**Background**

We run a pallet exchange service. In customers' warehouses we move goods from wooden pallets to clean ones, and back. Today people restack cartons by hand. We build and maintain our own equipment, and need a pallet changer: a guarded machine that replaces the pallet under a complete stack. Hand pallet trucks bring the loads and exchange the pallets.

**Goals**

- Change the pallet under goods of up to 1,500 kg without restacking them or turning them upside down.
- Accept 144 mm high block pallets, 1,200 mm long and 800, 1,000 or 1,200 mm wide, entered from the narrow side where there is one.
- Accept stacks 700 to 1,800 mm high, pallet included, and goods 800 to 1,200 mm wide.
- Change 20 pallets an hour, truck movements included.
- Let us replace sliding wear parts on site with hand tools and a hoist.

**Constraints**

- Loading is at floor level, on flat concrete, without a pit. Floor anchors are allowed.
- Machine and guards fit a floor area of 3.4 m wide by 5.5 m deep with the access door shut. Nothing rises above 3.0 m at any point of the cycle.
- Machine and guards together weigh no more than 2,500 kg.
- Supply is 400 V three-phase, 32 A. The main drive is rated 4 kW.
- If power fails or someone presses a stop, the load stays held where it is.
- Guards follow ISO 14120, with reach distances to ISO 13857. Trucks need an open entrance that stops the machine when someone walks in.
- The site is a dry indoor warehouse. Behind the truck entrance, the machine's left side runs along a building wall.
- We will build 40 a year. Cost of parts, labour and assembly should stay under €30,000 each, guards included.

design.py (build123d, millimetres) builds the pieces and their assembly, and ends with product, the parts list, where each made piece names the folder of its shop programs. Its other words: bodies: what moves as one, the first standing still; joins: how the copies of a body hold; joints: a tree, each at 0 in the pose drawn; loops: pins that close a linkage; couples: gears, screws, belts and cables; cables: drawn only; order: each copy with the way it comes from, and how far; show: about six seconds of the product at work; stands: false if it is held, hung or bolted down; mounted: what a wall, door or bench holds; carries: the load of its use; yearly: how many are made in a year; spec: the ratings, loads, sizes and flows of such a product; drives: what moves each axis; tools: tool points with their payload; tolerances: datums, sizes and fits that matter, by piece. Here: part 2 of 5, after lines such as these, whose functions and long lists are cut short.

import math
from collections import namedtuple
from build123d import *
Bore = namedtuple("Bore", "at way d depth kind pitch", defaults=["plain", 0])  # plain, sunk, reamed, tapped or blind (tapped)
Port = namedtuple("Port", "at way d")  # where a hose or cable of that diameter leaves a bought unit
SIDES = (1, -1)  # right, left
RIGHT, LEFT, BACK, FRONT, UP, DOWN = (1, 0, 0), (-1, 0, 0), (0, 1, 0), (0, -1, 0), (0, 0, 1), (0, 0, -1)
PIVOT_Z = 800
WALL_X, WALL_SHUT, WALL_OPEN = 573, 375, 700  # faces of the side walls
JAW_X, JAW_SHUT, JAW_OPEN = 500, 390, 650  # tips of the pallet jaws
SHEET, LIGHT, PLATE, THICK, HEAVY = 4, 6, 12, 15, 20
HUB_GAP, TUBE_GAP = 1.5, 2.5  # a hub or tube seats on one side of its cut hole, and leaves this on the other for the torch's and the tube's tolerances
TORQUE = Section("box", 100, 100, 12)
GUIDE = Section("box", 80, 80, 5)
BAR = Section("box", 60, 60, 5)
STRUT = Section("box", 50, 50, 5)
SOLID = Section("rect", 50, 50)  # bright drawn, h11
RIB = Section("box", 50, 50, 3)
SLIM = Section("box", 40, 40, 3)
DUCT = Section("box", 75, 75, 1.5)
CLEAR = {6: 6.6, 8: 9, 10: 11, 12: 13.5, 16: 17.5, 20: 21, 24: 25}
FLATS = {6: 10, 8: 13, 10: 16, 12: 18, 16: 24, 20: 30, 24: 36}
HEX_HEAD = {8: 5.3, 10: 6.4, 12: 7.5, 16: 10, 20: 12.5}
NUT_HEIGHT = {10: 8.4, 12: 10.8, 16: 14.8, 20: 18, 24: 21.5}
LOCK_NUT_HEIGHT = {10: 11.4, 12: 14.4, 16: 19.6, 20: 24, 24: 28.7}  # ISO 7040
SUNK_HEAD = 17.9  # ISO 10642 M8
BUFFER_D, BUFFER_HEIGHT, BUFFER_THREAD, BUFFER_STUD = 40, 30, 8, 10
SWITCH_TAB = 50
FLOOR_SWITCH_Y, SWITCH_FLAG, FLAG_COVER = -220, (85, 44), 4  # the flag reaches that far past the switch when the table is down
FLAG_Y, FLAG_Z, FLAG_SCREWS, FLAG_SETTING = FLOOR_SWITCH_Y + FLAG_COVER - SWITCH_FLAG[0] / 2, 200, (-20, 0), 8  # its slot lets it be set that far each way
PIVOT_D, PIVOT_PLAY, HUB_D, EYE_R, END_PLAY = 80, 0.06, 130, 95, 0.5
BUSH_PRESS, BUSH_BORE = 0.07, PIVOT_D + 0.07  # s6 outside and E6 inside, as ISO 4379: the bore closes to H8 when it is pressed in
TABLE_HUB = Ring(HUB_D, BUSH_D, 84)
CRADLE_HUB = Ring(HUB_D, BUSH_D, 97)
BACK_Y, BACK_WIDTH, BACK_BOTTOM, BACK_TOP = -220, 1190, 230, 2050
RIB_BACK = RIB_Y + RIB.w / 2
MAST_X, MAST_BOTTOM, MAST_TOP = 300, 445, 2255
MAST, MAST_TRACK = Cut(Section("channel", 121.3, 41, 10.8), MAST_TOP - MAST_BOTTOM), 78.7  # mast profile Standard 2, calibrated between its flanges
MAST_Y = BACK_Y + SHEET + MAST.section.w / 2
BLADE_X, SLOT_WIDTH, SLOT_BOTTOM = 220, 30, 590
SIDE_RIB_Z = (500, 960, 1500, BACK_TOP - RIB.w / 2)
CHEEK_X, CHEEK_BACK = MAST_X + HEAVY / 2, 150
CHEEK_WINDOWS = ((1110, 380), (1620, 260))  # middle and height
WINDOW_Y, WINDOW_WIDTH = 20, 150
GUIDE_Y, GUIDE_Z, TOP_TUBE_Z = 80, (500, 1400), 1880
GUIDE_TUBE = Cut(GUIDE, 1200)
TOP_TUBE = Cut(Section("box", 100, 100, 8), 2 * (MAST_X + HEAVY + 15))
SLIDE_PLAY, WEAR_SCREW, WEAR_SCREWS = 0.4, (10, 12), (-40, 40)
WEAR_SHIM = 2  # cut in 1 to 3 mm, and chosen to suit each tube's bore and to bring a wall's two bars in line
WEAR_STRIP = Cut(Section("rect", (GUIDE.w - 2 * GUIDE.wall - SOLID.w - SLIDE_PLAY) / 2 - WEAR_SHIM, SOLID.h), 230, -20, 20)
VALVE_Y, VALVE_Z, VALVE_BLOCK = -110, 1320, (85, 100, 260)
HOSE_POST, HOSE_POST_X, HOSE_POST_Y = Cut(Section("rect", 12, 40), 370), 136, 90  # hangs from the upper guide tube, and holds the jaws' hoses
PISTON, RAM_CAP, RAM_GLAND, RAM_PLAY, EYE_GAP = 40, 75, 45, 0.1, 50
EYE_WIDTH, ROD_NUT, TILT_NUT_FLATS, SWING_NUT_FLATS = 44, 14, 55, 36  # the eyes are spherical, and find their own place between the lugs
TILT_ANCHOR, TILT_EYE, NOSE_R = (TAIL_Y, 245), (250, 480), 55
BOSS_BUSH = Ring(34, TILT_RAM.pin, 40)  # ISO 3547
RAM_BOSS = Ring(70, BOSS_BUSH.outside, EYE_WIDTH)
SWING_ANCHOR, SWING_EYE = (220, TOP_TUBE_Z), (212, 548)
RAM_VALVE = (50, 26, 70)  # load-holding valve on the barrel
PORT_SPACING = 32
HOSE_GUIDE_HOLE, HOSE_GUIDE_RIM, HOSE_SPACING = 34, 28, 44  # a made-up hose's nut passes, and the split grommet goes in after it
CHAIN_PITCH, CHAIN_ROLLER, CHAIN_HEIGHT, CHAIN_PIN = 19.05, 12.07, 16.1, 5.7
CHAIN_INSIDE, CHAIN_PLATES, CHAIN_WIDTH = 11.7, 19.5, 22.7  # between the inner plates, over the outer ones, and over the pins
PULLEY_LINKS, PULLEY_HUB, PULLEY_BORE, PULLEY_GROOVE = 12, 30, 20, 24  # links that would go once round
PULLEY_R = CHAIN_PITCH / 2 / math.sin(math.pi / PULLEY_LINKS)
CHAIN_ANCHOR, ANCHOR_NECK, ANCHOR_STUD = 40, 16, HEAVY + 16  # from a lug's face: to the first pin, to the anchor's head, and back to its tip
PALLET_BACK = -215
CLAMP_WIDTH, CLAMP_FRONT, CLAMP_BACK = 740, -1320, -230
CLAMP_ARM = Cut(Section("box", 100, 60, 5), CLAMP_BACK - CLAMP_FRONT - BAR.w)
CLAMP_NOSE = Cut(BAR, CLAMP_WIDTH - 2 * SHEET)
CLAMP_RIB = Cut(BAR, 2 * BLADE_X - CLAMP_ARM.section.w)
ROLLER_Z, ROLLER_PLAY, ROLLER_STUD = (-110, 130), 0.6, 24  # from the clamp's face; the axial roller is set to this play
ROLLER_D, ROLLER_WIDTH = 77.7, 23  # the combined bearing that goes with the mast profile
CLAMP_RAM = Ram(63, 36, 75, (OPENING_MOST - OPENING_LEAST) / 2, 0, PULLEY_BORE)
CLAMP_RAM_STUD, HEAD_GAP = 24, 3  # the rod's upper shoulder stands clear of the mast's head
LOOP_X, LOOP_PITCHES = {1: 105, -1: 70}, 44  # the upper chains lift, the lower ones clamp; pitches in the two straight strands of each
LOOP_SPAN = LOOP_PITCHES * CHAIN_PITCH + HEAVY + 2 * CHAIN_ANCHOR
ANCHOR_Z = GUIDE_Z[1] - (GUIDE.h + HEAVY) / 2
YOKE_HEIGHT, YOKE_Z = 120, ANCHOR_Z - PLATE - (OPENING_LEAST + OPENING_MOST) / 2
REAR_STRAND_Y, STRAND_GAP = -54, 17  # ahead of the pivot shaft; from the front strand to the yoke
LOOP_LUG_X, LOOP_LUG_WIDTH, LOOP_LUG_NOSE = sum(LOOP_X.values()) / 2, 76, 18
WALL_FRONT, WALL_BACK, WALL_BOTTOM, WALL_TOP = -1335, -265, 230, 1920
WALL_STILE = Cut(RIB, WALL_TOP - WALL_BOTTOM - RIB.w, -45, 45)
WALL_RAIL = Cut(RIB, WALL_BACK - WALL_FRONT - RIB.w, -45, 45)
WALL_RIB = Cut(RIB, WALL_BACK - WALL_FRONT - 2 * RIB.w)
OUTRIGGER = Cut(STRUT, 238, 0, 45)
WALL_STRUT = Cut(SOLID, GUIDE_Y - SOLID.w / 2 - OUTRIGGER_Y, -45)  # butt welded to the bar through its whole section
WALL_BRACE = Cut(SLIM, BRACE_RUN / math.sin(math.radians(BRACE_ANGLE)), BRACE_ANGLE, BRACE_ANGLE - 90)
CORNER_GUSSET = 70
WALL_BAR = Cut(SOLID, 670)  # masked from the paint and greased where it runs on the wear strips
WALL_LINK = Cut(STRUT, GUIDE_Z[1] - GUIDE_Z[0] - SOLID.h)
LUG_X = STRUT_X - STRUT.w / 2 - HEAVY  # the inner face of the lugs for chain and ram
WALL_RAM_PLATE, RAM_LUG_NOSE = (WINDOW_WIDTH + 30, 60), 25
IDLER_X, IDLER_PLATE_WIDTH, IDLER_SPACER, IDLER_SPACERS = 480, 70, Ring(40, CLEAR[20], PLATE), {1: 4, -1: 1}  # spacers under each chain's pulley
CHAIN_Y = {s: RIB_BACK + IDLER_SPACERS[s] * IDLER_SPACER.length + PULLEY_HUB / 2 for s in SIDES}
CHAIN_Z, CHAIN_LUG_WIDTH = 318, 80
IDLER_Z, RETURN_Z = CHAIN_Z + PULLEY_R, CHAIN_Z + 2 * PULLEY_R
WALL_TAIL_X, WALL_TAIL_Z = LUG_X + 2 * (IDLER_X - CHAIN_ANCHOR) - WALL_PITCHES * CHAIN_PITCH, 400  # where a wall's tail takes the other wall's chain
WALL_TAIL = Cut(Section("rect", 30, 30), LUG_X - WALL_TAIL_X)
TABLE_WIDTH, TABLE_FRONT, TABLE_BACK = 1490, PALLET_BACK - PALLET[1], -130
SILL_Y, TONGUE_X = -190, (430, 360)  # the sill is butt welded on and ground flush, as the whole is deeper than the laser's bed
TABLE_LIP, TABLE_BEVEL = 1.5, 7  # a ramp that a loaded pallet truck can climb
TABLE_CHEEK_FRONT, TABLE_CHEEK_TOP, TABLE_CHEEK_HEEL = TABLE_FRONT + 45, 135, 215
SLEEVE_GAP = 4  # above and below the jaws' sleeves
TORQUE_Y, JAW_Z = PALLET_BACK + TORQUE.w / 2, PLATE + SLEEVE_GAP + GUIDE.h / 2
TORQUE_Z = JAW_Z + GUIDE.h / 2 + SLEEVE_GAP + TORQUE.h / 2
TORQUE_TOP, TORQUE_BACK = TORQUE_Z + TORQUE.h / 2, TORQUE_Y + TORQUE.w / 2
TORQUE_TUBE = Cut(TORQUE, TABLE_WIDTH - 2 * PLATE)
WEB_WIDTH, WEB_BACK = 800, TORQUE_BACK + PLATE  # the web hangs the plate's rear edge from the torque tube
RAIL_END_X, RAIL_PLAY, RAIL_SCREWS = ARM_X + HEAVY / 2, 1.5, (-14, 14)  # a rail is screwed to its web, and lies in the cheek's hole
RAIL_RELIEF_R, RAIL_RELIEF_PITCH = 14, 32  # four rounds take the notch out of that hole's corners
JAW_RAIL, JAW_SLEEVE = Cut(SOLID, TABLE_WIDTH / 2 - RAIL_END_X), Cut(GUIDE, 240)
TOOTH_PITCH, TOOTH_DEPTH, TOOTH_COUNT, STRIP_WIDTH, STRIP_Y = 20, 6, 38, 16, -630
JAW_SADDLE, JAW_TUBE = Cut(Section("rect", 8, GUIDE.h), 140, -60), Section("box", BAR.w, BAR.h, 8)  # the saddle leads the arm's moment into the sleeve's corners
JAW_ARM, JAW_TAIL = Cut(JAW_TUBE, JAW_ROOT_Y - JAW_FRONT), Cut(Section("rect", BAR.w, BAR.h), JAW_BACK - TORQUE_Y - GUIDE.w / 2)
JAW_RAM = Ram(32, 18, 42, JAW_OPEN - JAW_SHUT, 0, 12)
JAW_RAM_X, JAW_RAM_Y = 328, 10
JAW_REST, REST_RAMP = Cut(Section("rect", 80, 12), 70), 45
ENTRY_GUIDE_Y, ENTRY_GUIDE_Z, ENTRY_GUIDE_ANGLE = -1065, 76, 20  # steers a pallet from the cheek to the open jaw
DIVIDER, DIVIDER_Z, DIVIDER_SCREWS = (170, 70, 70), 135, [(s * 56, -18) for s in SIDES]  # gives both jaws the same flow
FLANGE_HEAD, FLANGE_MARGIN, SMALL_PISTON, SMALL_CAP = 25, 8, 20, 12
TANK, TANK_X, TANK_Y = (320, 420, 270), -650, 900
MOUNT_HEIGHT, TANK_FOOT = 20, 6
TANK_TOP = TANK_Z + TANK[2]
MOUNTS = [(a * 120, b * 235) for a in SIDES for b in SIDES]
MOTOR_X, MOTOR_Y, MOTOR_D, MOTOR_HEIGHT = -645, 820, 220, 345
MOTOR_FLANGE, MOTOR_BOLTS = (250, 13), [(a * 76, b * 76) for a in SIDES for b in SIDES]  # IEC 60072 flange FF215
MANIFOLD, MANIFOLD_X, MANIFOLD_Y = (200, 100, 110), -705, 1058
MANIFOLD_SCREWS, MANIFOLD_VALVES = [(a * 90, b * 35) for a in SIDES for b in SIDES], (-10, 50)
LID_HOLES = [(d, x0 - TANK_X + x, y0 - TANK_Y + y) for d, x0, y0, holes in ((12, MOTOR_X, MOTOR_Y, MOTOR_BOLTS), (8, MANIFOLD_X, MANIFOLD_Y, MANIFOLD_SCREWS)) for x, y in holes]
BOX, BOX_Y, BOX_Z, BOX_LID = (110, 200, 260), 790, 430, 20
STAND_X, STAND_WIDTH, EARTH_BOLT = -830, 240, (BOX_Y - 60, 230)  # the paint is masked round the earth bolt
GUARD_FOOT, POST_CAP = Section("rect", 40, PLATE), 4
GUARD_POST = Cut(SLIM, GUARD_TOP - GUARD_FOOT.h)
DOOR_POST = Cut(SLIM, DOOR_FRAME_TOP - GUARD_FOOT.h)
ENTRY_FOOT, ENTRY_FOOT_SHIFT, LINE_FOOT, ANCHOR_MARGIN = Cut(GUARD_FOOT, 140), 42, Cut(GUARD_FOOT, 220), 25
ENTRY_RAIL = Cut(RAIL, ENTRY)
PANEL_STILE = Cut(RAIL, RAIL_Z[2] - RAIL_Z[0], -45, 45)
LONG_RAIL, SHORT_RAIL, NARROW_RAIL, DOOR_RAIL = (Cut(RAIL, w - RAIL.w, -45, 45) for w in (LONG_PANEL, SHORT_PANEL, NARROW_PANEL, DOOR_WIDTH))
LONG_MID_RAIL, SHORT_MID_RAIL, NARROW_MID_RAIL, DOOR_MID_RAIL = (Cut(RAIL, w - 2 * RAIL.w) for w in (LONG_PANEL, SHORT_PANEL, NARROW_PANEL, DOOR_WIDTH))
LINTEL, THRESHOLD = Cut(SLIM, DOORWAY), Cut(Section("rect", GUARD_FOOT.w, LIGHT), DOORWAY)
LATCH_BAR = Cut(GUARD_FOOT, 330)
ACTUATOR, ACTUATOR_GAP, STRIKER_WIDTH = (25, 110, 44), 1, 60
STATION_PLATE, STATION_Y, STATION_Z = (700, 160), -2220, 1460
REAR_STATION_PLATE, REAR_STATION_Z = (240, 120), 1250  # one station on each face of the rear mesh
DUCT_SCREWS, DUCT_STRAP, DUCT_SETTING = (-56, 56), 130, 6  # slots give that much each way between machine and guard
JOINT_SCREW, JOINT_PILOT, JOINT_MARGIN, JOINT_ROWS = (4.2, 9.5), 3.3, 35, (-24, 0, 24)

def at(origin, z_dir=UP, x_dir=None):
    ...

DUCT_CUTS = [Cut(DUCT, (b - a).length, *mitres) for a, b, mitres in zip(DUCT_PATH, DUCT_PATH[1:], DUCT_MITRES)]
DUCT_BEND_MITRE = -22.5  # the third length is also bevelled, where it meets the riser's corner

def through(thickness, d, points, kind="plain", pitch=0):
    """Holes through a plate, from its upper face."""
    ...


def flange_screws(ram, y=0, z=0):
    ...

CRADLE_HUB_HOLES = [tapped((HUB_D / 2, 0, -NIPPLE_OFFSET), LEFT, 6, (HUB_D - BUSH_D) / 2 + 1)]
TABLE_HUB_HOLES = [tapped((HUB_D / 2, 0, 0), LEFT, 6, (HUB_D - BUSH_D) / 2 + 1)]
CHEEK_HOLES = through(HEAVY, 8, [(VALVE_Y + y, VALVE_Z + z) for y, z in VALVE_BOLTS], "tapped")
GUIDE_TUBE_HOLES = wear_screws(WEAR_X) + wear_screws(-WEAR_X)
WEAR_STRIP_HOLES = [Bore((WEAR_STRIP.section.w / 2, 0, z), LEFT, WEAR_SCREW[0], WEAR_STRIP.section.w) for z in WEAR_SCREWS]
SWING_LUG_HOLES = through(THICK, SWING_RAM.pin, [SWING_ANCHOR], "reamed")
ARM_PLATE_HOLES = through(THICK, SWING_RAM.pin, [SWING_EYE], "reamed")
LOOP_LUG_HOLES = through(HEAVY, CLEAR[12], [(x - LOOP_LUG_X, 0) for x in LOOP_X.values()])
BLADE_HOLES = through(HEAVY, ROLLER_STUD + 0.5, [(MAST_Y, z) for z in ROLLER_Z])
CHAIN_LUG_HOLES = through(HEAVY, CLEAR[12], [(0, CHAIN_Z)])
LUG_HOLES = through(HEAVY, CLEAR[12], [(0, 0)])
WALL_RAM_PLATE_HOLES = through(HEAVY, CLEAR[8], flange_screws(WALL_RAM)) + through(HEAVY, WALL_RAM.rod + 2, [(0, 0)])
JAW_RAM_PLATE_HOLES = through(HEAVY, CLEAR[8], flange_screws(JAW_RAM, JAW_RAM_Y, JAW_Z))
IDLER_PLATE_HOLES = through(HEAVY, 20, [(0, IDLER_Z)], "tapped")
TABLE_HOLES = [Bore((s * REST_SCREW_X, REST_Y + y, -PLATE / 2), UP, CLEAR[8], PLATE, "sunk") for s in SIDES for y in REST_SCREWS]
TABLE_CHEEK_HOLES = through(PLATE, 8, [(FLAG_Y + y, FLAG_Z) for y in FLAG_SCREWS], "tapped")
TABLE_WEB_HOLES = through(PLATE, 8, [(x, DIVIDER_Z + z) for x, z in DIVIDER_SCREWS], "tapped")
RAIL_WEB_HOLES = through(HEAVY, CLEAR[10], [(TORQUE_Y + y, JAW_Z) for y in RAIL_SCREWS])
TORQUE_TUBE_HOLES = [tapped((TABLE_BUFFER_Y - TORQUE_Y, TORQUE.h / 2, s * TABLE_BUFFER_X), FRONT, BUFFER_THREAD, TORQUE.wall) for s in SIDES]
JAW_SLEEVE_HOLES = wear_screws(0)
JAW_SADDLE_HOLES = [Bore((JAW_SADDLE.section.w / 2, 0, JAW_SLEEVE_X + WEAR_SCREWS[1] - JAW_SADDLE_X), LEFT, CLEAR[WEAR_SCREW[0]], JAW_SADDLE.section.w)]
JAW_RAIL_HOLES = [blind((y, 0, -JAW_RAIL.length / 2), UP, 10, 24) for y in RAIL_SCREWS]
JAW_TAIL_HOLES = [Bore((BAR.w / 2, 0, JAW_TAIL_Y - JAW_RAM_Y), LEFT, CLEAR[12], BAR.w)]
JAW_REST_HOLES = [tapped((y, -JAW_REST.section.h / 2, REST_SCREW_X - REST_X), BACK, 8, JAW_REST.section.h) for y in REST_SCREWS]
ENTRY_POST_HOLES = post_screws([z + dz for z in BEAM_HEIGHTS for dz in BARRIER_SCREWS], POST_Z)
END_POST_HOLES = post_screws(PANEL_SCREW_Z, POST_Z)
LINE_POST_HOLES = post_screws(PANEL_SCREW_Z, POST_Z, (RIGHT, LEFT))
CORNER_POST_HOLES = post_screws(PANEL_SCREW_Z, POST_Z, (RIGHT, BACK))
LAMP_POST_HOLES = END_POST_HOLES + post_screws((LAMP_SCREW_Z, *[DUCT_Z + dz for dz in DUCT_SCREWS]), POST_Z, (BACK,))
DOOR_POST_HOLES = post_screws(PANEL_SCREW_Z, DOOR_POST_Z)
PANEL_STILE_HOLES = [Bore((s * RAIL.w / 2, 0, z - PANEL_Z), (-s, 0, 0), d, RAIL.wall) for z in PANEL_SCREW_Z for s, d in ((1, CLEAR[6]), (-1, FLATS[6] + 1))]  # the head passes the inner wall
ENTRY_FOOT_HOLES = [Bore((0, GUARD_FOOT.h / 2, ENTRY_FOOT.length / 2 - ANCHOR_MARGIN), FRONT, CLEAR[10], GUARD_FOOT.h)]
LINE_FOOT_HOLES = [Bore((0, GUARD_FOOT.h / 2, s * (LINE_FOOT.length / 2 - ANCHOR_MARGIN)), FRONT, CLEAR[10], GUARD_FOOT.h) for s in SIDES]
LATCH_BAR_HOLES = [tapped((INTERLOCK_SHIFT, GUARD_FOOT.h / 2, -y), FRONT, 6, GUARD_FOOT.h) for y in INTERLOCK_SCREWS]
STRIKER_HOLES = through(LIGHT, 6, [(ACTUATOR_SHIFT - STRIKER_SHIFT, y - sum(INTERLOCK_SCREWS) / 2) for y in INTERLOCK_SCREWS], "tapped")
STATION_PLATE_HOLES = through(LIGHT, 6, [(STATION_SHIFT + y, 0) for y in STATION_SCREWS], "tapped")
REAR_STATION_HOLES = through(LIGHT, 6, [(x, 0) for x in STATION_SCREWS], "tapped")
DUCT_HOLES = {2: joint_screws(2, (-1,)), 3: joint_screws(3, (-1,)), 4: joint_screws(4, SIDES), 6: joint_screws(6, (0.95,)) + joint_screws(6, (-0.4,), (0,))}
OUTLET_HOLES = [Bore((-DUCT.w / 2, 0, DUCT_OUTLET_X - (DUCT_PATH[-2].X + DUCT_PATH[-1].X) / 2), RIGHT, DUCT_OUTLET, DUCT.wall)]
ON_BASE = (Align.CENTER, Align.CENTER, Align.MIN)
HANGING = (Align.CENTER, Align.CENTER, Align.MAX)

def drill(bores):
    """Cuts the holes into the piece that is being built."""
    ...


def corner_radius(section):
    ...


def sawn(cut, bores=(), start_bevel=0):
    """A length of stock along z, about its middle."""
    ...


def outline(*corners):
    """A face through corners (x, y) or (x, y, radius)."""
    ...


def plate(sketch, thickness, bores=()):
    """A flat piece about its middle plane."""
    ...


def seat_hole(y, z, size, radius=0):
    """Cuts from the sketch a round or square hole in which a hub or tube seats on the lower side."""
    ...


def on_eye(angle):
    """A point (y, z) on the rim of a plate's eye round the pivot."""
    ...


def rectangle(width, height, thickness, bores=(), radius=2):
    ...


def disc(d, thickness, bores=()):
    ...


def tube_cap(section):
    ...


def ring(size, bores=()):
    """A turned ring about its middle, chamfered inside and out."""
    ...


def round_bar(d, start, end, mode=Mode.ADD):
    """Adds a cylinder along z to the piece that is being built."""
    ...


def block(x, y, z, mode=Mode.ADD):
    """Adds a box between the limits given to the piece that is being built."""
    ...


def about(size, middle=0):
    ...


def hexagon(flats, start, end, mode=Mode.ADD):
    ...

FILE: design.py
def make_cradle_cheek():
    """Carries the mast, the pivot hub and the three cross tubes; the tilt ram pushes on its nose."""
    (y, z), top = TILT_EYE, TOP_TUBE_Z + 80
    with BuildPart() as cheek:
        with BuildSketch():
            add(outline((RIB_BACK, MAST_BOTTOM), (-20, MAST_BOTTOM), (10, z - NOSE_R, 20), (y + NOSE_R, z - NOSE_R, 50), (y + NOSE_R, z + NOSE_R, 50),
                        (195, z + NOSE_R, 20), (CHEEK_BACK, 620, 60), (CHEEK_BACK, top, 25), (-10, top, 40), (RIB_BACK, 1800)))
            for height, tube in zip((*GUIDE_Z, TOP_TUBE_Z), (GUIDE, GUIDE, TOP_TUBE.section)):
                seat_hole(GUIDE_Y, height, tube.w, corner_radius(tube))
            seat_hole(0, PIVOT_Z, HUB_D)
            seat_hole(*TILT_EYE, RAM_BOSS.outside)
            for middle, height in CHEEK_WINDOWS:
                with Locations((WINDOW_Y, middle)):
                    RectangleRounded(WINDOW_WIDTH, height, 50, mode=Mode.SUBTRACT)
        extrude(amount=HEAVY / 2, both=True)
        drill(CHEEK_HOLES)
    return cheek.part


def make_cradle_hub():
    return ring(CRADLE_HUB, CRADLE_HUB_HOLES)


def make_ram_boss():
    return ring(RAM_BOSS)


def make_guide_tube():
    return sawn(GUIDE_TUBE, GUIDE_TUBE_HOLES)


def make_hose_post():
    return sawn(HOSE_POST)


def make_top_tube():
    return sawn(TOP_TUBE)


def make_top_tube_cap():
    return tube_cap(TOP_TUBE.section)


def make_swing_lug():
    """Forks over the top tube."""
    (y, z), tube, tip = SWING_ANCHOR, TOP_TUBE.section, GUIDE_Y - 25
    seat, half, edge = GUIDE_Y + tube.w / 2, (tube.h + HUB_GAP) / 2, tube.h / 2 + 25
    return plate(outline((tip, z - edge, 6), (seat + 12, z - edge, 20), (y - 35, z - 42, 30), (y + 40, z - 35, 25), (y + 40, z + 35, 25), (seat + 12, z + edge, 40), (tip, z + edge, 6),
                         (tip, z + half), (seat, z + half, 6), (seat, z - half, 6), (tip, z - half)), THICK, SWING_LUG_HOLES)


def loop_lug(reach):
    """Takes the anchors of one upper and one lower clamp chain; it is welded on at y = reach."""
    half = LOOP_LUG_WIDTH / 2
    return plate(outline((-half, -LOOP_LUG_NOSE, 10), (half, -LOOP_LUG_NOSE, 10), (half, reach), (-half, reach)), HEAVY, LOOP_LUG_HOLES)


def make_anchor_lug():
    return loop_lug(GUIDE_Y + GUIDE.w / 2 - corner_radius(GUIDE) - REAR_STRAND_Y)


def make_wall_ram_plate():
    """Bridges a cheek's lower window."""
    return rectangle(*WALL_RAM_PLATE, HEAVY, WALL_RAM_PLATE_HOLES, radius=5)


def make_idler_plate():
    """Stands between the back rail and the lowest side rib."""
    half, bottom, top = IDLER_PLATE_WIDTH / 2, BACK_BOTTOM + RIB.w, SIDE_RIB_Z[0] - RIB.w / 2
    return plate(outline((-half, bottom), (half, bottom), (half, top), (-half, top)), HEAVY, IDLER_PLATE_HOLES)


def make_idler_spacer():
    return disc(IDLER_SPACER.outside, IDLER_SPACER.length, through(IDLER_SPACER.length, IDLER_SPACER.bore, [(0, 0)]))


def make_wear_strip():
    """One of four round a bar; its bevelled ends lead the bar in, and its back, at +x, lies on a shim."""
    return sawn(WEAR_STRIP, WEAR_STRIP_HOLES)


def make_wear_shim():
    return rectangle(WEAR_STRIP.length, WEAR_STRIP.section.h, WEAR_SHIM, through(WEAR_SHIM, CLEAR[WEAR_SCREW[0]], [(x, 0) for x in WEAR_SCREWS]))


# ================================================================ top clamp
def make_clamp_plate():
    return rectangle(CLAMP_WIDTH, CLAMP_BACK - CLAMP_FRONT, LIGHT, radius=6)


def make_clamp_arm():
    return sawn(CLAMP_ARM)


def make_clamp_nose():
    return sawn(CLAMP_NOSE)


def make_clamp_rib():
    return sawn(CLAMP_RIB)


def make_bar_cap():
    return tube_cap(BAR)


def make_clamp_blade():
    """Reaches through the back wall from the rollers to the arm; heights are from the clamp's face."""
    front, back, bottom, top, arm = MAST_Y - 48, MAST_Y + 48, ROLLER_Z[0] - 45, ROLLER_Z[1] + 48, LIGHT + CLAMP_ARM.section.h
    return plate(outline((front, bottom, 20), (back, bottom, 20), (back, top, 20), (-300, top, 40), (-480, arm + 15), (-480, arm), (CLAMP_BACK, arm), (CLAMP_BACK, LIGHT), (front, LIGHT, 10)), HEAVY, BLADE_HOLES)


def make_clamp_yoke():
    return rectangle(2 * BLADE_X - HEAVY, YOKE_HEIGHT, THICK)


def make_yoke_lug():
    return loop_lug(STRAND_GAP)


# ================================================================ side walls
def make_side_wall():
    return rectangle(WALL_BACK - WALL_FRONT, WALL_TOP - WALL_BOTTOM, SHEET)


def make_wall_stile():
    return sawn(WALL_STILE)


def make_wall_rail():
    return sawn(WALL_RAIL)


def make_wall_rib():
    return sawn(WALL_RIB)


def make_outrigger():
    return sawn(OUTRIGGER)


def make_wall_strut():
    return sawn(WALL_STRUT)


def make_wall_brace():
    return sawn(WALL_BRACE)


def make_corner_gusset():
    return plate(outline((0, 0), (CORNER_GUSSET, 0), (CORNER_GUSSET, 4), (4, CORNER_GUSSET), (0, CORNER_GUSSET)), LIGHT)


def make_wall_bar():
    return sawn(WALL_BAR)


def make_wall_link():
    return sawn(WALL_LINK)


def make_chain_lug():
    half, bottom, top = CHAIN_LUG_WIDTH / 2, CHAIN_Z - 20, GUIDE_Z[0] + SOLID.h / 2 - 8
    return plate(outline((-half, bottom, 15), (half, bottom, 15), (half, top, 3), (-half, top, 3)), HEAVY, CHAIN_LUG_HOLES)


def make_wall_tail():
    return sawn(WALL_TAIL)


def make_tail_lug():
    """About the anchor bolt of the other wall's chain; the tail is welded on beside it."""
    far, top = CHAIN_Y[1] - CHAIN_Y[-1] + WALL_TAIL.section.w / 2 + 3, WALL_TAIL_Z - RETURN_Z + WALL_TAIL.section.h / 2 + 3
    return plate(outline((-LOOP_LUG_NOSE, -LOOP_LUG_NOSE, 10), (far, -LOOP_LUG_NOSE, 3), (far, top, 3), (-LOOP_LUG_NOSE, top, 10)), HEAVY, LUG_HOLES)


def make_ram_lug():
    """About the wall ram's stud; it laps the wall's link."""
    half, far = WALL_RAM_PLATE[1] / 2, GUIDE_Y + STRUT.w / 2 - corner_radius(STRUT) - WINDOW_Y
    return plate(outline((-RAM_LUG_NOSE, -half, 20), (far, -half, 3), (far, half, 3), (-RAM_LUG_NOSE, half, 20)), HEAVY, LUG_HOLES)


# ================================================================ table and pallet jaws
def make_table_plate():
    """The front edge is bevelled for the pallet truck's rollers."""
    with BuildPart() as table:
        with BuildSketch():
            with Locations((0, TABLE_FRONT)):
                Rectangle(TABLE_WIDTH, SILL_Y - TABLE_FRONT, align=(Align.CENTER, Align.MIN))
        extrude(amount=PLATE / 2, both=True)
        split(bisect_by=Plane((0, TABLE_FRONT, TABLE_LIP - PLATE / 2), z_dir=(0, -math.tan(math.radians(TABLE_BEVEL)), 1)), keep=Keep.BOTTOM)
        drill(TABLE_HOLES)
    return table.part


def make_table_sill():
    """Its tongue carries the web and the jaw rams' plates; it ends under the pivot, and so never dips into the floor."""
    right = [(TABLE_WIDTH / 2, SILL_Y), (TABLE_WIDTH / 2, TABLE_BACK), (TONGUE_X[0], TABLE_BACK, 20), (TONGUE_X[1], 0, 10)]
    return plate(outline(*right, *[(-x, *rest) for x, *rest in reversed(right)]), PLATE)


def make_table_web():
    half = WEB_WIDTH / 2
    return plate(outline((-half, PLATE), (half, PLATE), (half, TORQUE_TOP, 20), (-half, TORQUE_TOP, 20)), PLATE, TABLE_WEB_HOLES)


def make_switch_flag():
    with BuildSketch() as shape:
        RectangleRounded(*SWITCH_FLAG, 2)
        with Locations((sum(FLAG_SCREWS) / 2, 0)):
            SlotCenterToCenter(FLAG_SCREWS[1] - FLAG_SCREWS[0] + 2 * FLAG_SETTING, CLEAR[8], mode=Mode.SUBTRACT)
    return plate(shape.sketch, PLATE)


def make_table_cheek():
    """Its toe follows the plate's bevel; the jaw's rail is pushed in through its square hole."""
    front, back, slope = TABLE_CHEEK_FRONT, TORQUE_BACK + 10, math.tan(math.radians(TABLE_BEVEL))
    with BuildSketch() as shape:
        add(outline((front, TABLE_LIP + slope * (front - TABLE_FRONT)), (TABLE_FRONT + (PLATE - TABLE_LIP) / slope, PLATE), (back, PLATE), (back, TABLE_CHEEK_HEEL, 10),
                    (-270, TABLE_CHEEK_HEEL, 30), (-430, TABLE_CHEEK_TOP, 100), (front + 35, TABLE_CHEEK_TOP, 10), (front, TABLE_CHEEK_TOP - 35, 10)))
        with Locations((TORQUE_Y, JAW_Z)):
            Rectangle(SOLID.w + RAIL_PLAY, SOLID.h + RAIL_PLAY, mode=Mode.SUBTRACT)
            with GridLocations(RAIL_RELIEF_PITCH, RAIL_RELIEF_PITCH, 2, 2):
                Circle(RAIL_RELIEF_R, mode=Mode.SUBTRACT)
    return plate(shape.sketch, PLATE, TABLE_CHEEK_HOLES)


def make_entry_guide():
    """Its straight side, at x = 0, is welded to the cheek."""
    reach = TABLE_WIDTH / 2 - PLATE - JAW_OPEN
    tip = -15 - reach / math.tan(math.radians(ENTRY_GUIDE_ANGLE))
    return plate(outline((0, 0), (-reach, 0, 3), (-reach, -15, 20), (0, tip, 1)), PLATE)


def make_rail_web():
    """Hangs from the torque tube and the table's web, clear of the plate, which bends under it."""
    bottom, top = PLATE + SLEEVE_GAP, TORQUE_Z - TORQUE.h / 2
    return plate(outline((PALLET_BACK, bottom, 10), (TORQUE_BACK, bottom), (TORQUE_BACK, top), (PALLET_BACK, top)), HEAVY, RAIL_WEB_HOLES)


def make_torque_tube():
    return sawn(TORQUE_TUBE, TORQUE_TUBE_HOLES)


def make_arm_plate():
    """Curves from the pivot round the cradle's lower guide tube to the torque tube."""
    throat, finger, heel = GUIDE_Y + GUIDE.w / 2 + 15, BACK_BOTTOM - 8, JAW_Z + 38
    with BuildPart() as arm:
        with BuildSketch():
            add(outline(on_eye(228), (throat, 570, 120), (throat, 445, 120), (-75, finger + 38, 100), (RIB_BACK, finger, 100), (TORQUE_Y - 30, finger, 6), (TORQUE_Y - 30, TORQUE_TOP),
                        (WEB_BACK, TORQUE_TOP), (WEB_BACK, heel), (50, heel, 100), (262, 190, 80), (305, 510, 200), (290, 640, 80), on_eye(45)))
            with Locations((0, PIVOT_Z)):
                Circle(EYE_R)
            seat_hole(0, PIVOT_Z, HUB_D)
        extrude(amount=THICK / 2, dir=UP, both=True)
        drill(ARM_PLATE_HOLES)
    return arm.part


def make_table_hub():
    return ring(TABLE_HUB, TABLE_HUB_HOLES)


def make_jaw_rail():
    return sawn(JAW_RAIL, JAW_RAIL_HOLES)


def make_jaw_ram_plate():
    """Welded in the corner of web and sill; the ram's rod goes in through the slot."""
    back, top, slot = JAW_RAM_Y + 35, TORQUE_TOP - corner_radius(TORQUE), JAW_RAM.rod + 2
    with BuildSketch() as shape:
        add(outline((WEB_BACK, PLATE), (0, PLATE), (back, JAW_Z - 34, 10), (back, JAW_Z + 38, 10), (WEB_BACK + 15, top), (WEB_BACK, top)))
        with Locations((back, JAW_Z)):
            SlotCenterToCenter(2 * (back - JAW_RAM_Y), slot, mode=Mode.SUBTRACT)
    return plate(shape.sketch, HEAVY, JAW_RAM_PLATE_HOLES)


def make_jaw_rest():
    """Ramped on the side from which the opening jaw comes."""
    return sawn(JAW_REST, JAW_REST_HOLES, start_bevel=REST_RAMP)


def make_jaw_arm():
    return sawn(JAW_ARM)


def make_jaw_tail():
    return sawn(JAW_TAIL, JAW_TAIL_HOLES)


def make_jaw_sleeve():
    return sawn(JAW_SLEEVE, JAW_SLEEVE_HOLES)


def make_jaw_saddle():
    """Its back, at +x, is welded along the sleeve's round corners; its bevelled inner end passes behind the pallet, and a wear screw goes in through its hole."""
    return sawn(JAW_SADDLE, JAW_SADDLE_HOLES)


def make_jaw_strip():
    """Its teeth, at x = 0, bite the pallet's blocks."""
    half = TOOTH_COUNT * TOOTH_PITCH / 2
    teeth = [(TOOTH_DEPTH * (1 - k % 2), half - k * TOOTH_PITCH / 2) for k in range(2 * TOOTH_COUNT + 1)]
    return plate(outline((STRIP_WIDTH, -half), (STRIP_WIDTH, half), *teeth), LIGHT)


# ================================================================ guards
def make_entry_post():
    return sawn(GUARD_POST, ENTRY_POST_HOLES)


def make_end_post():
    return sawn(GUARD_POST, END_POST_HOLES)


def make_line_post():
    return sawn(GUARD_POST, LINE_POST_HOLES)


def make_corner_post():
    return sawn(GUARD_POST, CORNER_POST_HOLES)


def make_lamp_post():
    return sawn(GUARD_POST, LAMP_POST_HOLES)


def make_door_post():
    return sawn(DOOR_POST, DOOR_POST_HOLES)


def make_lintel():
    return sawn(LINTEL)


def make_threshold():
    return sawn(THRESHOLD)


def make_entry_foot():
    return sawn(ENTRY_FOOT, ENTRY_FOOT_HOLES)


def make_line_foot():
    return sawn(LINE_FOOT, LINE_FOOT_HOLES)


def make_entry_rail():
    return sawn(ENTRY_RAIL)


def make_panel_stile():
    return sawn(PANEL_STILE, PANEL_STILE_HOLES)


def make_door_stile():
    return sawn(PANEL_STILE)


def make_long_rail():
    return sawn(LONG_RAIL)


def make_short_rail():
    return sawn(SHORT_RAIL)


def make_narrow_rail():
    return sawn(NARROW_RAIL)


def make_door_rail():
    return sawn(DOOR_RAIL)


def make_long_mid_rail():
    return sawn(LONG_MID_RAIL)


def make_short_mid_rail():
    return sawn(SHORT_MID_RAIL)


def make_narrow_mid_rail():
    return sawn(NARROW_MID_RAIL)


def make_door_mid_rail():
    return sawn(DOOR_MID_RAIL)


def make_latch_bar():
    return sawn(LATCH_BAR, LATCH_BAR_HOLES)


def make_striker_plate():
    """Reaches out under the latch bar, and carries the interlock's actuator."""
    return rectangle(STRIKER_WIDTH, ACTUATOR[1], LIGHT, STRIKER_HOLES, radius=4)


def make_door_stop():
    return rectangle(SWITCH_TAB, SWITCH_TAB, SHEET)


def make_station_plate():
    return rectangle(*STATION_PLATE, LIGHT, STATION_PLATE_HOLES, radius=6)

def make_rear_station_plate():
    return rectangle(*REAR_STATION_PLATE, LIGHT, REAR_STATION_HOLES, radius=6)


def make_trunking_strap():
    """Welded along the guard run, screwed to the lamp post above and below it."""
    half, reach = SLIM.w / 2, DUCT_SCREWS[1] + 12
    with BuildSketch() as shape:
        add(outline((half, -reach, 6), (half, reach, 6), (-half, reach, 6), (-half, half, 6), (-DUCT_STRAP, half, 6), (-DUCT_STRAP, -half, 6), (-half, -half, 6), (-half, -reach, 6)))
        with Locations([(0, z) for z in DUCT_SCREWS]):
            SlotCenterToCenter(2 * DUCT_SETTING, CLEAR[6], mode=Mode.SUBTRACT)
    return plate(shape.sketch, SHEET)


def make_trunking_flange():
    with BuildSketch() as shape:
        RectangleRounded(2 * DUCT_SCREWS[1] + 24, DUCT.h + 16, 6)
        RectangleRounded(DUCT.w - 8, DUCT.h - 8, 6, mode=Mode.SUBTRACT)
        with Locations([(y, 0) for y in DUCT_SCREWS]):
            SlotCenterToCenter(2 * DUCT_SETTING, CLEAR[6], rotation=90, mode=Mode.SUBTRACT)
    return plate(shape.sketch, SHEET)


def make_trunking_riser():
    return sawn(DUCT_CUTS[0])


def make_trunking_corner():
    return sawn(DUCT_CUTS[1])


def make_trunking_guard_run():
    return sawn(DUCT_CUTS[2], DUCT_HOLES[2], start_bevel=DUCT_BEND_MITRE)


def make_trunking_step_out():
    return sawn(DUCT_CUTS[3], DUCT_HOLES[3])


def make_trunking_column_run():
    return sawn(DUCT_CUTS[4], DUCT_HOLES[4])


def make_trunking_step_back():
    return sawn(DUCT_CUTS[5])


def make_trunking_wall_run():
    return sawn(DUCT_CUTS[6], DUCT_HOLES[6])


def make_trunking_cross_run():
    return sawn(DUCT_CUTS[7], OUTLET_HOLES)


# ================================================================ bought: fasteners
def hex_bolt(d, length):
    with BuildPart() as bolt:
        round_bar(d, -length, 0)
        hexagon(FLATS[d], 0, HEX_HEAD[d])
    return bolt.part


def cap_screw(d, length):
    with BuildPart() as screw:
        round_bar(d, -length, 0)
        round_bar(FLATS[d], 0, d)
        hexagon(d - 2 + (d == 6), d / 2, d, Mode.SUBTRACT)
    return screw.part


def nut(d):
    with BuildPart() as piece:
        hexagon(FLATS[d], 0, NUT_HEIGHT[d])
        round_bar(d, 0, NUT_HEIGHT[d], Mode.SUBTRACT)
    return piece.part


def lock_nut(d):
    with BuildPart() as piece:
        hexagon(FLATS[d], 0, NUT_HEIGHT[d])
        round_bar(FLATS[d] - 2, 0, LOCK_NUT_HEIGHT[d])
        round_bar(d, 0, LOCK_NUT_HEIGHT[d], Mode.SUBTRACT)
    return piece.part


def sleeve(size):
    """A plain bought ring that stands on z = 0."""
    with BuildPart() as piece:
        round_bar(size.outside, 0, size.length)
        round_bar(size.bore, 0, size.length, Mode.SUBTRACT)
    return piece.part


def make_boss_bush():
    """Wrapped oversize, as it is sold."""
    return sleeve(BOSS_BUSH._replace(outside=BOSS_BUSH.outside + BUSH_PRESS))


def make_earth_terminal():
    with BuildPart() as terminal:
        round_bar(16, 0, 1)
        block(about(6), (0, EARTH_TAIL), (0, 1))
        with Locations(at((0, EARTH_TAIL, LEAD / 2 + 1.5), FRONT)):
            round_bar(LEAD + 2, 0, 10)
            round_bar(LEAD + 0.2, 0, 10, Mode.SUBTRACT)
        round_bar(8.4, 0, 1, Mode.SUBTRACT)
    return terminal.part


def make_wear_screw():
    with BuildPart() as screw:
        round_bar(WEAR_SCREW[0], -WEAR_SCREW[1], 0)
        hexagon(5, -4, 0, Mode.SUBTRACT)
    return screw.part


def make_joint_screw():
    with BuildPart() as screw:
        round_bar(JOINT_SCREW[0], -JOINT_SCREW[1], 0)
        round_bar(8, 0, 3.5)
        fillet(screw.edges().group_by(Axis.Z)[-1], 1.5)
    return screw.part


def make_rest_screw():
    with BuildPart() as screw:
        round_bar(8, -20, 0)
        Cone(0, SUNK_HEAD / 2, SUNK_HEAD / 2, align=HANGING)
        hexagon(5, -3, 0, Mode.SUBTRACT)
    return screw.part


def floor_anchor(d, foot):
    """What stands above the concrete: stud, washer and nut."""
    with BuildPart() as anchor:
        round_bar(d, -foot, NUT_HEIGHT[d] + d)
        round_bar(2 * d, 0, d / 5)
        hexagon(FLATS[d], d / 5, d / 5 + NUT_HEIGHT[d])
    return anchor.part


def make_grease_nipple():
    with BuildPart() as nipple:
        round_bar(6, -6, 0)
        hexagon(7, 0, 4)
        round_bar(4.5, 4, 7)
        round_bar(6.5, 7, 10)
    return nipple.part


def rubber_buffer(height, d, top_stud=0):
    with BuildPart() as buffer:
        round_bar(BUFFER_D, 0, height)
        round_bar(d, -BUFFER_STUD, height + top_stud)
    return buffer.part


def make_post_cap():
    inside = SLIM.w - 2 * SLIM.wall
    with BuildPart() as cap:
        with BuildSketch():
            RectangleRounded(SLIM.w, SLIM.h, corner_radius(SLIM))
        extrude(amount=POST_CAP)
        with BuildSketch():
            RectangleRounded(inside, inside, corner_radius(SLIM) - SLIM.wall)
            Rectangle(inside - 5, inside - 5, mode=Mode.SUBTRACT)
        extrude(amount=-14)
    return cap.part


def grommet(hole, wall, bore):
    with BuildPart() as rubber:
        Cylinder(hole / 2 + 2, wall + 4)
        Cylinder(hole / 2 + 2, wall, mode=Mode.SUBTRACT)
        Cylinder(hole / 2, wall)
        Cylinder(bore / 2, wall + 4, mode=Mode.SUBTRACT)
    return rubber.part


# ================================================================ bought: ports for hoses and cables
HOSE, TILT_HOSE, LEAD, PIPE, MULTICORE, OILWAY = 12, 16, 5, 8, 14, 8  # outside diameters, and the bore of the rams' passages
HOSE_BEND, MAIN_BEND, PIPE_BEND = 55, 70, 38  # SAE 100R17 hose takes 50 in DN6 and 65 in DN10; what doesn't flex is steel pipe
MAIN_HOSES, MAIN_Z = (TILT_HOSE, TILT_HOSE, MULTICORE), 400  # pressure, return and control, side by side round the pivot
SOCKET, SOCKET_WALL, CHECK_VALVE, WALL_VALVE, JAW_VALVE, MOTOR_TERMINALS, SOLENOID_HEIGHT = 10, 3, 12, MAST_X + HEAVY, 272, (130, 230), 46
BOX_BACK, EARTH_TAIL = 4, 24
PAIR = (-PORT_SPACING / 2, PORT_SPACING / 2)
MOTOR_PORT = Port((0, MOTOR_D / 2 + 22, MOTOR_TERMINALS[1]), UP, MULTICORE)
MANIFOLD_MAIN = [Port((MANIFOLD[0] / 2, 8 - k * HOSE_SPACING, MAIN_Z - TANK_TOP), RIGHT, MAIN_HOSES[k]) for k in (0, 1)]
MANIFOLD_TILT = [Port((MANIFOLD[0] / 2, 17 - y, 25), RIGHT, TILT_HOSE) for y in PAIR]
MANIFOLD_PLUGS = [Port((x, -12 * s, MANIFOLD[2] + SOLENOID_HEIGHT), UP, PIPE) for s, x in zip(SIDES, MANIFOLD_VALVES)]
VALVE_MAIN = [Port((-VALVE_BLOCK[2] / 2, y, z), LEFT, d) for (y, z), d in zip(((25, 25), (25, 65), (-20, 65)), MAIN_HOSES)]
VALVE_SWITCH = Port((-VALVE_BLOCK[2] / 2, -35, 20), LEFT, LEAD)
VALVE_CLAMP, VALVE_SWING = ([Port((VALVE_BLOCK[2] / 2, y, 48 + z), RIGHT, HOSE) for z in PAIR] for y in (-20, 20))
*VALVE_WALLS, VALVE_JAWS = ([Port((-110 + k * PORT_SPACING, VALVE_BLOCK[1] / 2, 48 + z), BACK, d) for z in PAIR] for k, d in enumerate((PIPE, PIPE, HOSE)))  # left wall, right wall, jaws
BOX_TOP = [Port((-60, BOX[2] / 2, 18 + 26 * k), BACK, port.d) for k, port in enumerate((MOTOR_PORT, *MANIFOLD_PLUGS))]
BOX_MAIN = Port((BOX[1] / 2, MAIN_Z - BOX_Z, BOX[0] / 2), RIGHT, MULTICORE)
BOX_FRONT, BOX_REAR = ([Port((s * BOX[1] / 2, -100, 70 - 20 * k), (s, 0, 0), LEAD) for k in range(3)] for s in SIDES)
BOX_DUCT = [Port((-BOX[1] / 2, 20 * k - 10, BOX[0] / 2), LEFT, LEAD) for k in range(3)]
BOX_EARTH = Port((BOX_Y - EARTH_BOLT[0], -BOX[2] / 2, 10), FRONT, LEAD)
CLAMP_BLOCK = (70, 50, 36)
CARTRIDGE_FLATS, CARTRIDGE_HEAD = 22, 30  # a counterbalance valve is screwed into each end of the block
CLAMP_PORTS = [Port((x, CLAMP_BLOCK[1] / 2, MAST.length - HEAD_GAP - CLAMP_BLOCK[2] / 2), BACK, HOSE) for x in PAIR]
DIVIDER_IN = [Port((-x, DIVIDER[1] / 2, DIVIDER[2] / 2), BACK, HOSE) for x in PAIR]
DIVIDER_OUT = {s: [Port((-s * (JAW_RAM_X - JAW_VALVE + x), 15, DIVIDER[2]), UP, PIPE) for x in PAIR] for s in SIDES}


def ram_ports(ram, face, way, d):
    """On a pinned ram's valve: on its side, or with way along y on its face."""
    y = ram.outside / 2 + RAM_VALVE[1] / 2
    return [Port((way[0] * RAM_VALVE[0] / 2, face * y + way[1] * RAM_VALVE[1] / 2, sum(ram_valve_z()) / 2 + z), way, d) for z in PAIR]


def flanged_ports(ram, valve):
    return [Port((ram.outside / 2 + CHECK_VALVE, 0, z - valve), RIGHT, PIPE) for z in PAIR]


def sockets(ports):
    """Adds a hose ferrule or a cable gland at each port."""
    for port in ports:
        with Locations(at(port.at, port.way)):
            Cylinder(port.d / 2 + SOCKET_WALL, SOCKET, align=ON_BASE)
            Cylinder(port.d / 2 + 0.1, SOCKET, align=ON_BASE, mode=Mode.SUBTRACT)


# ================================================================ bought: rams
def ram_eye(ram, way):
    """Adds an eye about the x axis, with its neck toward way along z."""
    reach = 1.25 * ram.pin
    Cylinder(reach, EYE_WIDTH, rotation=(0, 90, 0))
    block(about(EYE_WIDTH), about(1.5 * reach), (0, way * (RAM_CAP - 20)))


def ram_valve_z():
    return about(RAM_VALVE[2], RAM_CAP + 40)


def ram_valve_y(ram, face):
    return face * (ram.outside / 2 - 8), face * (ram.outside / 2 + RAM_VALVE[1])


def pinned_barrel(ram, face, hose, feeds=()):
    """The base eye is at the origin; the load-holding valve and the rod side's pipe lie toward face along y."""
    end = RAM_CAP + PISTON + ram.stroke + RAM_GLAND
    head, pipe, ports = end - RAM_GLAND - OILWAY / 2, face * (ram.outside / 2 + 9), ram_ports(ram, face, LEFT, hose)
    with BuildPart() as barrel:
        ram_eye(ram, 1)
        round_bar(ram.outside, RAM_CAP - 20, end)
        block(about(RAM_VALVE[0]), ram_valve_y(ram, face), ram_valve_z())
        block(about(24), (face * (ram.outside / 2 - 4), face * (ram.outside / 2 + 18)), about(24, head))
        sockets([*ports, *ram_ports(ram, face, RIGHT, hose), *feeds])
        with Locations((0, pipe, 0)):
            round_bar(12, ports[1].at[2], head)
            round_bar(OILWAY, ports[1].at[2] - 2, head + 2, Mode.SUBTRACT)
        drill([Bore(port.at, RIGHT, OILWAY + 1, RAM_VALVE[0]) for port in ports] + [Bore(port.at, (0, -face, 0), OILWAY - 2, RAM_VALVE[1] / 2) for port in feeds])
        drill([Bore((0, pipe + 2 * face, z), (0, -face, 0), OILWAY - 1, ram.outside / 2) for z in (ports[0].at[2], head)])
        round_bar(ram.bore, RAM_CAP, end - RAM_GLAND, Mode.SUBTRACT)
        round_bar(ram.rod + RAM_PLAY, RAM_CAP, end, Mode.SUBTRACT)
        Cylinder(ram.pin / 2, EYE_GAP, rotation=(0, 90, 0), mode=Mode.SUBTRACT)
    return barrel.part


def pinned_rod(ram, clevis, flats):
    """The eye or clevis is at the origin, its lock nut and the piston below it."""
    bottom, throat = RAM_CAP - ram.shut, NOSE_R + 8
    neck = throat + 30 if clevis else RAM_CAP - 20
    with BuildPart() as rod:
        if clevis:
            width = EYE_GAP + 2 * HEAVY
            Cylinder(32, width, rotation=(0, 90, 0))
            block(about(width), about(64), (-neck, 0))
            block(about(EYE_GAP), about(70), (-throat, 40), Mode.SUBTRACT)
        else:
            ram_eye(ram, -1)
        hexagon(flats, -neck - ROD_NUT, -neck)
        round_bar(0.6 * flats, -neck - 2 * ROD_NUT, -neck)
        round_bar(ram.rod, bottom, -neck - 2 * ROD_NUT)
        round_bar(ram.bore - RAM_PLAY, bottom, bottom + PISTON)
        Cylinder(ram.pin / 2, 2 * EYE_GAP, rotation=(0, 90, 0), mode=Mode.SUBTRACT)
    return rod.part


def flanged_length(ram):
    return FLANGE_HEAD + ram.stroke + SMALL_PISTON + SMALL_CAP


def flanged_barrel(ram, valve):
    """Hangs below its front flange at z = 0; the check valve, that far below it, and the pipe lie toward +x."""
    ends = -FLANGE_HEAD - 20, 30 - flanged_length(ram)
    with BuildPart() as barrel:
        block(about(ram.outside + FLANGE_MARGIN), about(ram.outside + FLANGE_MARGIN), (-FLANGE_HEAD, 0))
        round_bar(ram.outside, -flanged_length(ram), -FLANGE_HEAD)
        for z, length in ((ends[0], 20), (ends[1], 20), (-valve, 2 * PORT_SPACING)):
            block((ram.outside / 2 - 4, ram.outside / 2 + CHECK_VALVE), about(22), about(length, z))
        with Locations((ram.outside / 2 + 6, 0, 0)):
            round_bar(PIPE, *ends)
        sockets(flanged_ports(ram, valve))
        round_bar(ram.bore, SMALL_CAP - flanged_length(ram), -FLANGE_HEAD, Mode.SUBTRACT)
        round_bar(ram.rod + RAM_PLAY, -FLANGE_HEAD, 0, Mode.SUBTRACT)
        drill([Bore((x, y, 0), DOWN, 8, 16) for x, y in flange_screws(ram)])
    return barrel.part


def flanged_rod(ram, shut, stud):
    """The shoulder is at the origin, and stands shut beyond the barrel's flange when the ram is closed."""
    bottom = SMALL_CAP - flanged_length(ram) - shut
    with BuildPart() as rod:
        round_bar(ram.rod, bottom, 0)
        round_bar(ram.pin, 0, stud)
        round_bar(ram.bore - RAM_PLAY, bottom, bottom + SMALL_PISTON)
    return rod.part


WALL_ROD_SHUT, WALL_ROD_STUD = LUG_X - (WALL_X - WALL_SHUT) - MAST_X - HEAVY, HEAVY + 17
JAW_ROD_SHUT, JAW_ROD_STUD = JAW_SHUT + STRIP_WIDTH - JAW_RAM_X, BAR.w + 17
CLAMP_STUD, PULLEY_STUD = HEAVY + 32, 27
TRUNNIONS = {t: (x - PULLEY_HUB / 2, x + PULLEY_HUB / 2 + PULLEY_STUD) for t, x in LOOP_X.items()}  # shoulder and tip


def make_clamp_ram_barrel():
    """Travels on its rod; the trunnions at both ends carry the four pulleys."""
    ram, end = CLAMP_RAM, LOOP_SPAN / 2 + 30
    with BuildPart() as barrel:
        round_bar(ram.outside, -end, end)
        for t, (shoulder, tip) in TRUNNIONS.items():
            with Locations((0, 0, t * LOOP_SPAN / 2)):
                Box(ram.outside + 5, ram.outside + 5, 60)
                Cylinder(16, 2 * shoulder, rotation=(0, 90, 0))
                Cylinder(PULLEY_BORE / 2, 2 * tip, rotation=(0, 90, 0))
        round_bar(ram.bore, *about(ram.stroke + PISTON), Mode.SUBTRACT)
        round_bar(ram.rod + RAM_PLAY, -end, end, Mode.SUBTRACT)
    return barrel.part


def make_clamp_ram_rod():
    """Stands between the mast's foot and head; the oil enters through the block at its upper end."""
    ram = CLAMP_RAM
    with BuildPart() as rod:
        round_bar(CLAMP_RAM_STUD, -CLAMP_STUD, MAST.length + CLAMP_STUD)
        round_bar(ram.rod, 0, MAST.length - HEAD_GAP)
        with Locations((0, 0, MAST.length - HEAD_GAP)):
            Box(*CLAMP_BLOCK, align=HANGING)
        with BuildSketch(Plane.YZ):
            with Locations((0, MAST.length - HEAD_GAP - CLAMP_BLOCK[2] / 2)):
                RegularPolygon(CARTRIDGE_FLATS / 2, 6, major_radius=False)
        extrude(amount=CLAMP_BLOCK[0] / 2 + CARTRIDGE_HEAD, both=True)
        sockets(CLAMP_PORTS)
        round_bar(ram.bore - RAM_PLAY, *about(PISTON, ANCHOR_Z - MAST_BOTTOM))
    return rod.part


# ================================================================ bought: chains and rollers
def roller_chain(pins):
    """Side plates and rollers through the pins (x, y); the pins lie along z."""
    with BuildSketch() as plates:
        with Locations([Pos((a[0] + b[0]) / 2, (a[1] + b[1]) / 2) * Rot(0, 0, math.degrees(math.atan2(b[1] - a[1], b[0] - a[0]))) for a, b in zip(pins, pins[1:])]):
            Rectangle(CHAIN_PITCH, CHAIN_HEIGHT - 4)
        with Locations(list(dict.fromkeys(pins))):
            Circle(CHAIN_HEIGHT / 2)
    with BuildPart() as chain:
        for s in SIDES:
            extrude(Pos(0, 0, s * CHAIN_INSIDE / 2) * plates.sketch, amount=(CHAIN_PLATES - CHAIN_INSIDE) / 2, dir=(0, 0, s))
        with Locations(list(dict.fromkeys(pins))):
            Cylinder(CHAIN_ROLLER / 2, CHAIN_INSIDE)
            Cylinder(CHAIN_PIN / 2, CHAIN_WIDTH)
    return chain.part


def anchor_bolt():
    """Adds an M12 anchor bolt along x; the face of its lug is at x = 0."""
    block((ANCHOR_NECK, CHAIN_ANCHOR + CHAIN_HEIGHT / 2), about(CHAIN_HEIGHT - 2), about(CHAIN_INSIDE + 2))
    with Locations(at((0, 0, 0), RIGHT)):
        round_bar(12, -ANCHOR_STUD, ANCHOR_NECK)


def make_chain_anchor():
    with BuildPart() as anchor:
        anchor_bolt()
        with Locations((CHAIN_ANCHOR, 0, 0)):
            Cylinder(CHAIN_PIN / 2, CHAIN_WIDTH)
    return anchor.part


def anchored_chain(pitches):
    """Along x, from its anchor bolt."""
    with BuildPart() as chain:
        add(roller_chain([(CHAIN_ANCHOR + k * CHAIN_PITCH, 0) for k in range(pitches + 1)]))
        anchor_bolt()
    return chain.part


def make_clamp_chain():
    return anchored_chain(1)


def make_chain_pulley():
    """Flanged; the chain runs on its side plates."""
    with BuildPart() as roller:
        Cylinder(PULLEY_R, PULLEY_HUB - 1)
        Cylinder(PULLEY_R, PULLEY_GROOVE, mode=Mode.SUBTRACT)
        Cylinder(PULLEY_R - CHAIN_HEIGHT / 2, PULLEY_GROOVE)
        Cylinder(15, PULLEY_HUB)
        Cylinder(PULLEY_BORE / 2, PULLEY_HUB, mode=Mode.SUBTRACT)
    return roller.part


def make_mast_channel():
    """Along z, with the back of its web at y = 0."""
    _, w, h, web = MAST.section
    with BuildPart() as channel:
        with BuildSketch():
            Rectangle(w, h, align=(Align.CENTER, Align.MIN))
            with Locations((0, web)):
                RectangleRounded(MAST_TRACK, h, 5, align=(Align.CENTER, Align.MIN), mode=Mode.SUBTRACT)
        extrude(amount=MAST.length / 2, both=True)
    return channel.part


def make_mast_roller():
    """The large roller runs between the channel's flanges, the small one in its face on the web."""
    web = MAST_X - MAST.section.wall - BLADE_X - HEAVY / 2 - ROLLER_PLAY
    face = web - 4
    with BuildPart() as roller:
        round_bar(ROLLER_STUD, -CLAMP_STUD, 0)
        round_bar(50, 0, face - ROLLER_WIDTH)
        round_bar(ROLLER_D, face - ROLLER_WIDTH, face)
        with Locations((0, 0, web - 13)):
            Cylinder(13, 20, rotation=(0, 90, 0))
    return roller.part


# ================================================================ bought: hydraulics and electrics
MOTOR_SHAFT, SHAFT_END, SHAFT_KEY, ROTOR, FAN = 28, 60, (8, 17), (110, 60, 200), (150, 280, 300)  # IEC 60072 shaft end; diameter, from and to
PUMP_SHAFT, PUMP_GEAR, COUPLING = 18, (40, -150, -130), (55, -80, -25)  # below the motor's flange


def make_oil_tank():
    """With the gear pump inside, a filler, a sight glass, and the low cover of its return filter."""
    w, length, h = TANK
    with BuildPart() as tank:
        with BuildSketch():
            RectangleRounded(w, length, 20)
        extrude(amount=h)
        with BuildSketch(Plane.XY.offset(TANK_FOOT)):
            RectangleRounded(w - 6, length - 6, 17)
        extrude(amount=h - TANK_FOOT - PLATE, mode=Mode.SUBTRACT)
        with Locations((MOTOR_X - TANK_X, MOTOR_Y - TANK_Y, h)):
            round_bar(130, -90, -3)
            block(about(85), about(100), (-190, -90))
            round_bar(25, 30 - h, -190)
            round_bar(100, COUPLING[1] - 3, 0, Mode.SUBTRACT)
            round_bar(PUMP_SHAFT + RAM_PLAY, PUMP_GEAR[1] - 21, 0, Mode.SUBTRACT)
            round_bar(PUMP_GEAR[0] + RAM_PLAY, PUMP_GEAR[1] - RAM_PLAY, PUMP_GEAR[2] + RAM_PLAY, Mode.SUBTRACT)
        with Locations([(x, 0, 0) for x in {x for x, _ in MOUNTS}]):
            Box(50, 2 * MOUNTS[0][1] + 40, TANK_FOOT, align=ON_BASE)
        with Locations((-125, -172, h)):
            Cylinder(25, 45, align=ON_BASE)
        with Locations((100, 62, h)):
            Cylinder(38, 10, align=ON_BASE)
        block(about(30, -60), (-length / 2 - 10, -length / 2 + 1), (130, 250))
        drill([Bore((x, y, 0), UP, CLEAR[10], TANK_FOOT) for x, y in MOUNTS] + [Bore((x, y, h), DOWN, d, PLATE) for d, x, y in LID_HOLES])
    return tank.part


def make_pump_shaft():
    """With its gear and the coupling, which is keyed for the motor's shaft."""
    with BuildPart() as shaft:
        round_bar(PUMP_SHAFT, PUMP_GEAR[1] - 20, COUPLING[1])
        round_bar(*PUMP_GEAR)
        round_bar(*COUPLING)
        round_bar(MOTOR_SHAFT, -SHAFT_END, 0, Mode.SUBTRACT)
        block(about(SHAFT_KEY[0]), (0, SHAFT_KEY[1]), (-SHAFT_END, 0), Mode.SUBTRACT)
    return shaft.part


def make_motor_rotor():
    with BuildPart() as rotor:
        round_bar(MOTOR_SHAFT, -SHAFT_END, FAN[2])
        block(about(SHAFT_KEY[0]), (0, SHAFT_KEY[1]), (5 - SHAFT_END, -5))
        round_bar(*ROTOR)
        round_bar(*FAN)
    return rotor.part


def make_pump_motor():
    """IEC 112, flange down, necked over its bolts; its terminal box faces +y."""
    with BuildPart() as motor:
        round_bar(MOTOR_FLANGE[0], 0, MOTOR_FLANGE[1])
        round_bar(MOTOR_D - 70, MOTOR_FLANGE[1], ROTOR[1])
        round_bar(MOTOR_D - 30, ROTOR[1] - 10, MOTOR_HEIGHT - 90)
        with PolarLocations(MOTOR_D / 2 - 10, 20):
            block(about(20), about(4), (85, MOTOR_HEIGHT - 90))
        round_bar(MOTOR_D, MOTOR_HEIGHT - 90, MOTOR_HEIGHT)
        chamfer(motor.edges().group_by(Axis.Z)[-1], 12)
        round_bar(MOTOR_D - 50, MOTOR_HEIGHT - 4, MOTOR_HEIGHT, Mode.SUBTRACT)
        block(about(90), (MOTOR_D / 2 - 25, MOTOR_D / 2 + 45), MOTOR_TERMINALS)
        sockets([MOTOR_PORT])
        round_bar(MOTOR_SHAFT + RAM_PLAY, 0, FAN[2], Mode.SUBTRACT)
        round_bar(ROTOR[0] + 0.8, ROTOR[1] - END_PLAY, ROTOR[2] + END_PLAY, Mode.SUBTRACT)
        round_bar(MOTOR_D - 10, FAN[1] - 15, FAN[2] + 20, Mode.SUBTRACT)
        drill([Bore((x, y, 0), UP, 14.5, MOTOR_FLANGE[1]) for x, y in MOTOR_BOLTS])
    return motor.part


def solenoid_valve():
    """Adds a size 6 valve (ISO 4401), standing on z = 0 with its coils along y."""
    Box(46, 70, SOLENOID_HEIGHT, align=ON_BASE)
    with Locations((0, 0, SOLENOID_HEIGHT / 2)):
        Cylinder(20, 150, rotation=(90, 0, 0))


def make_manifold():
    """Relief and unloading valves, the tilt valve, and a gauge."""
    with BuildPart() as manifold:
        Box(*MANIFOLD, align=ON_BASE)
        with Locations([(x, 0, MANIFOLD[2]) for x in MANIFOLD_VALVES]):
            solenoid_valve()
        with Locations((-70, 0, MANIFOLD[2])):
            round_bar(14, 0, 25)
            with Locations((0, 0, 50)):
                Cylinder(31.5, 28, rotation=(90, 0, 0))
        sockets(MANIFOLD_MAIN + MANIFOLD_TILT + MANIFOLD_PLUGS)
        drill([Bore((x, y, 0), UP, CLEAR[8], MANIFOLD[2]) for x, y in MANIFOLD_SCREWS])
    return manifold.part
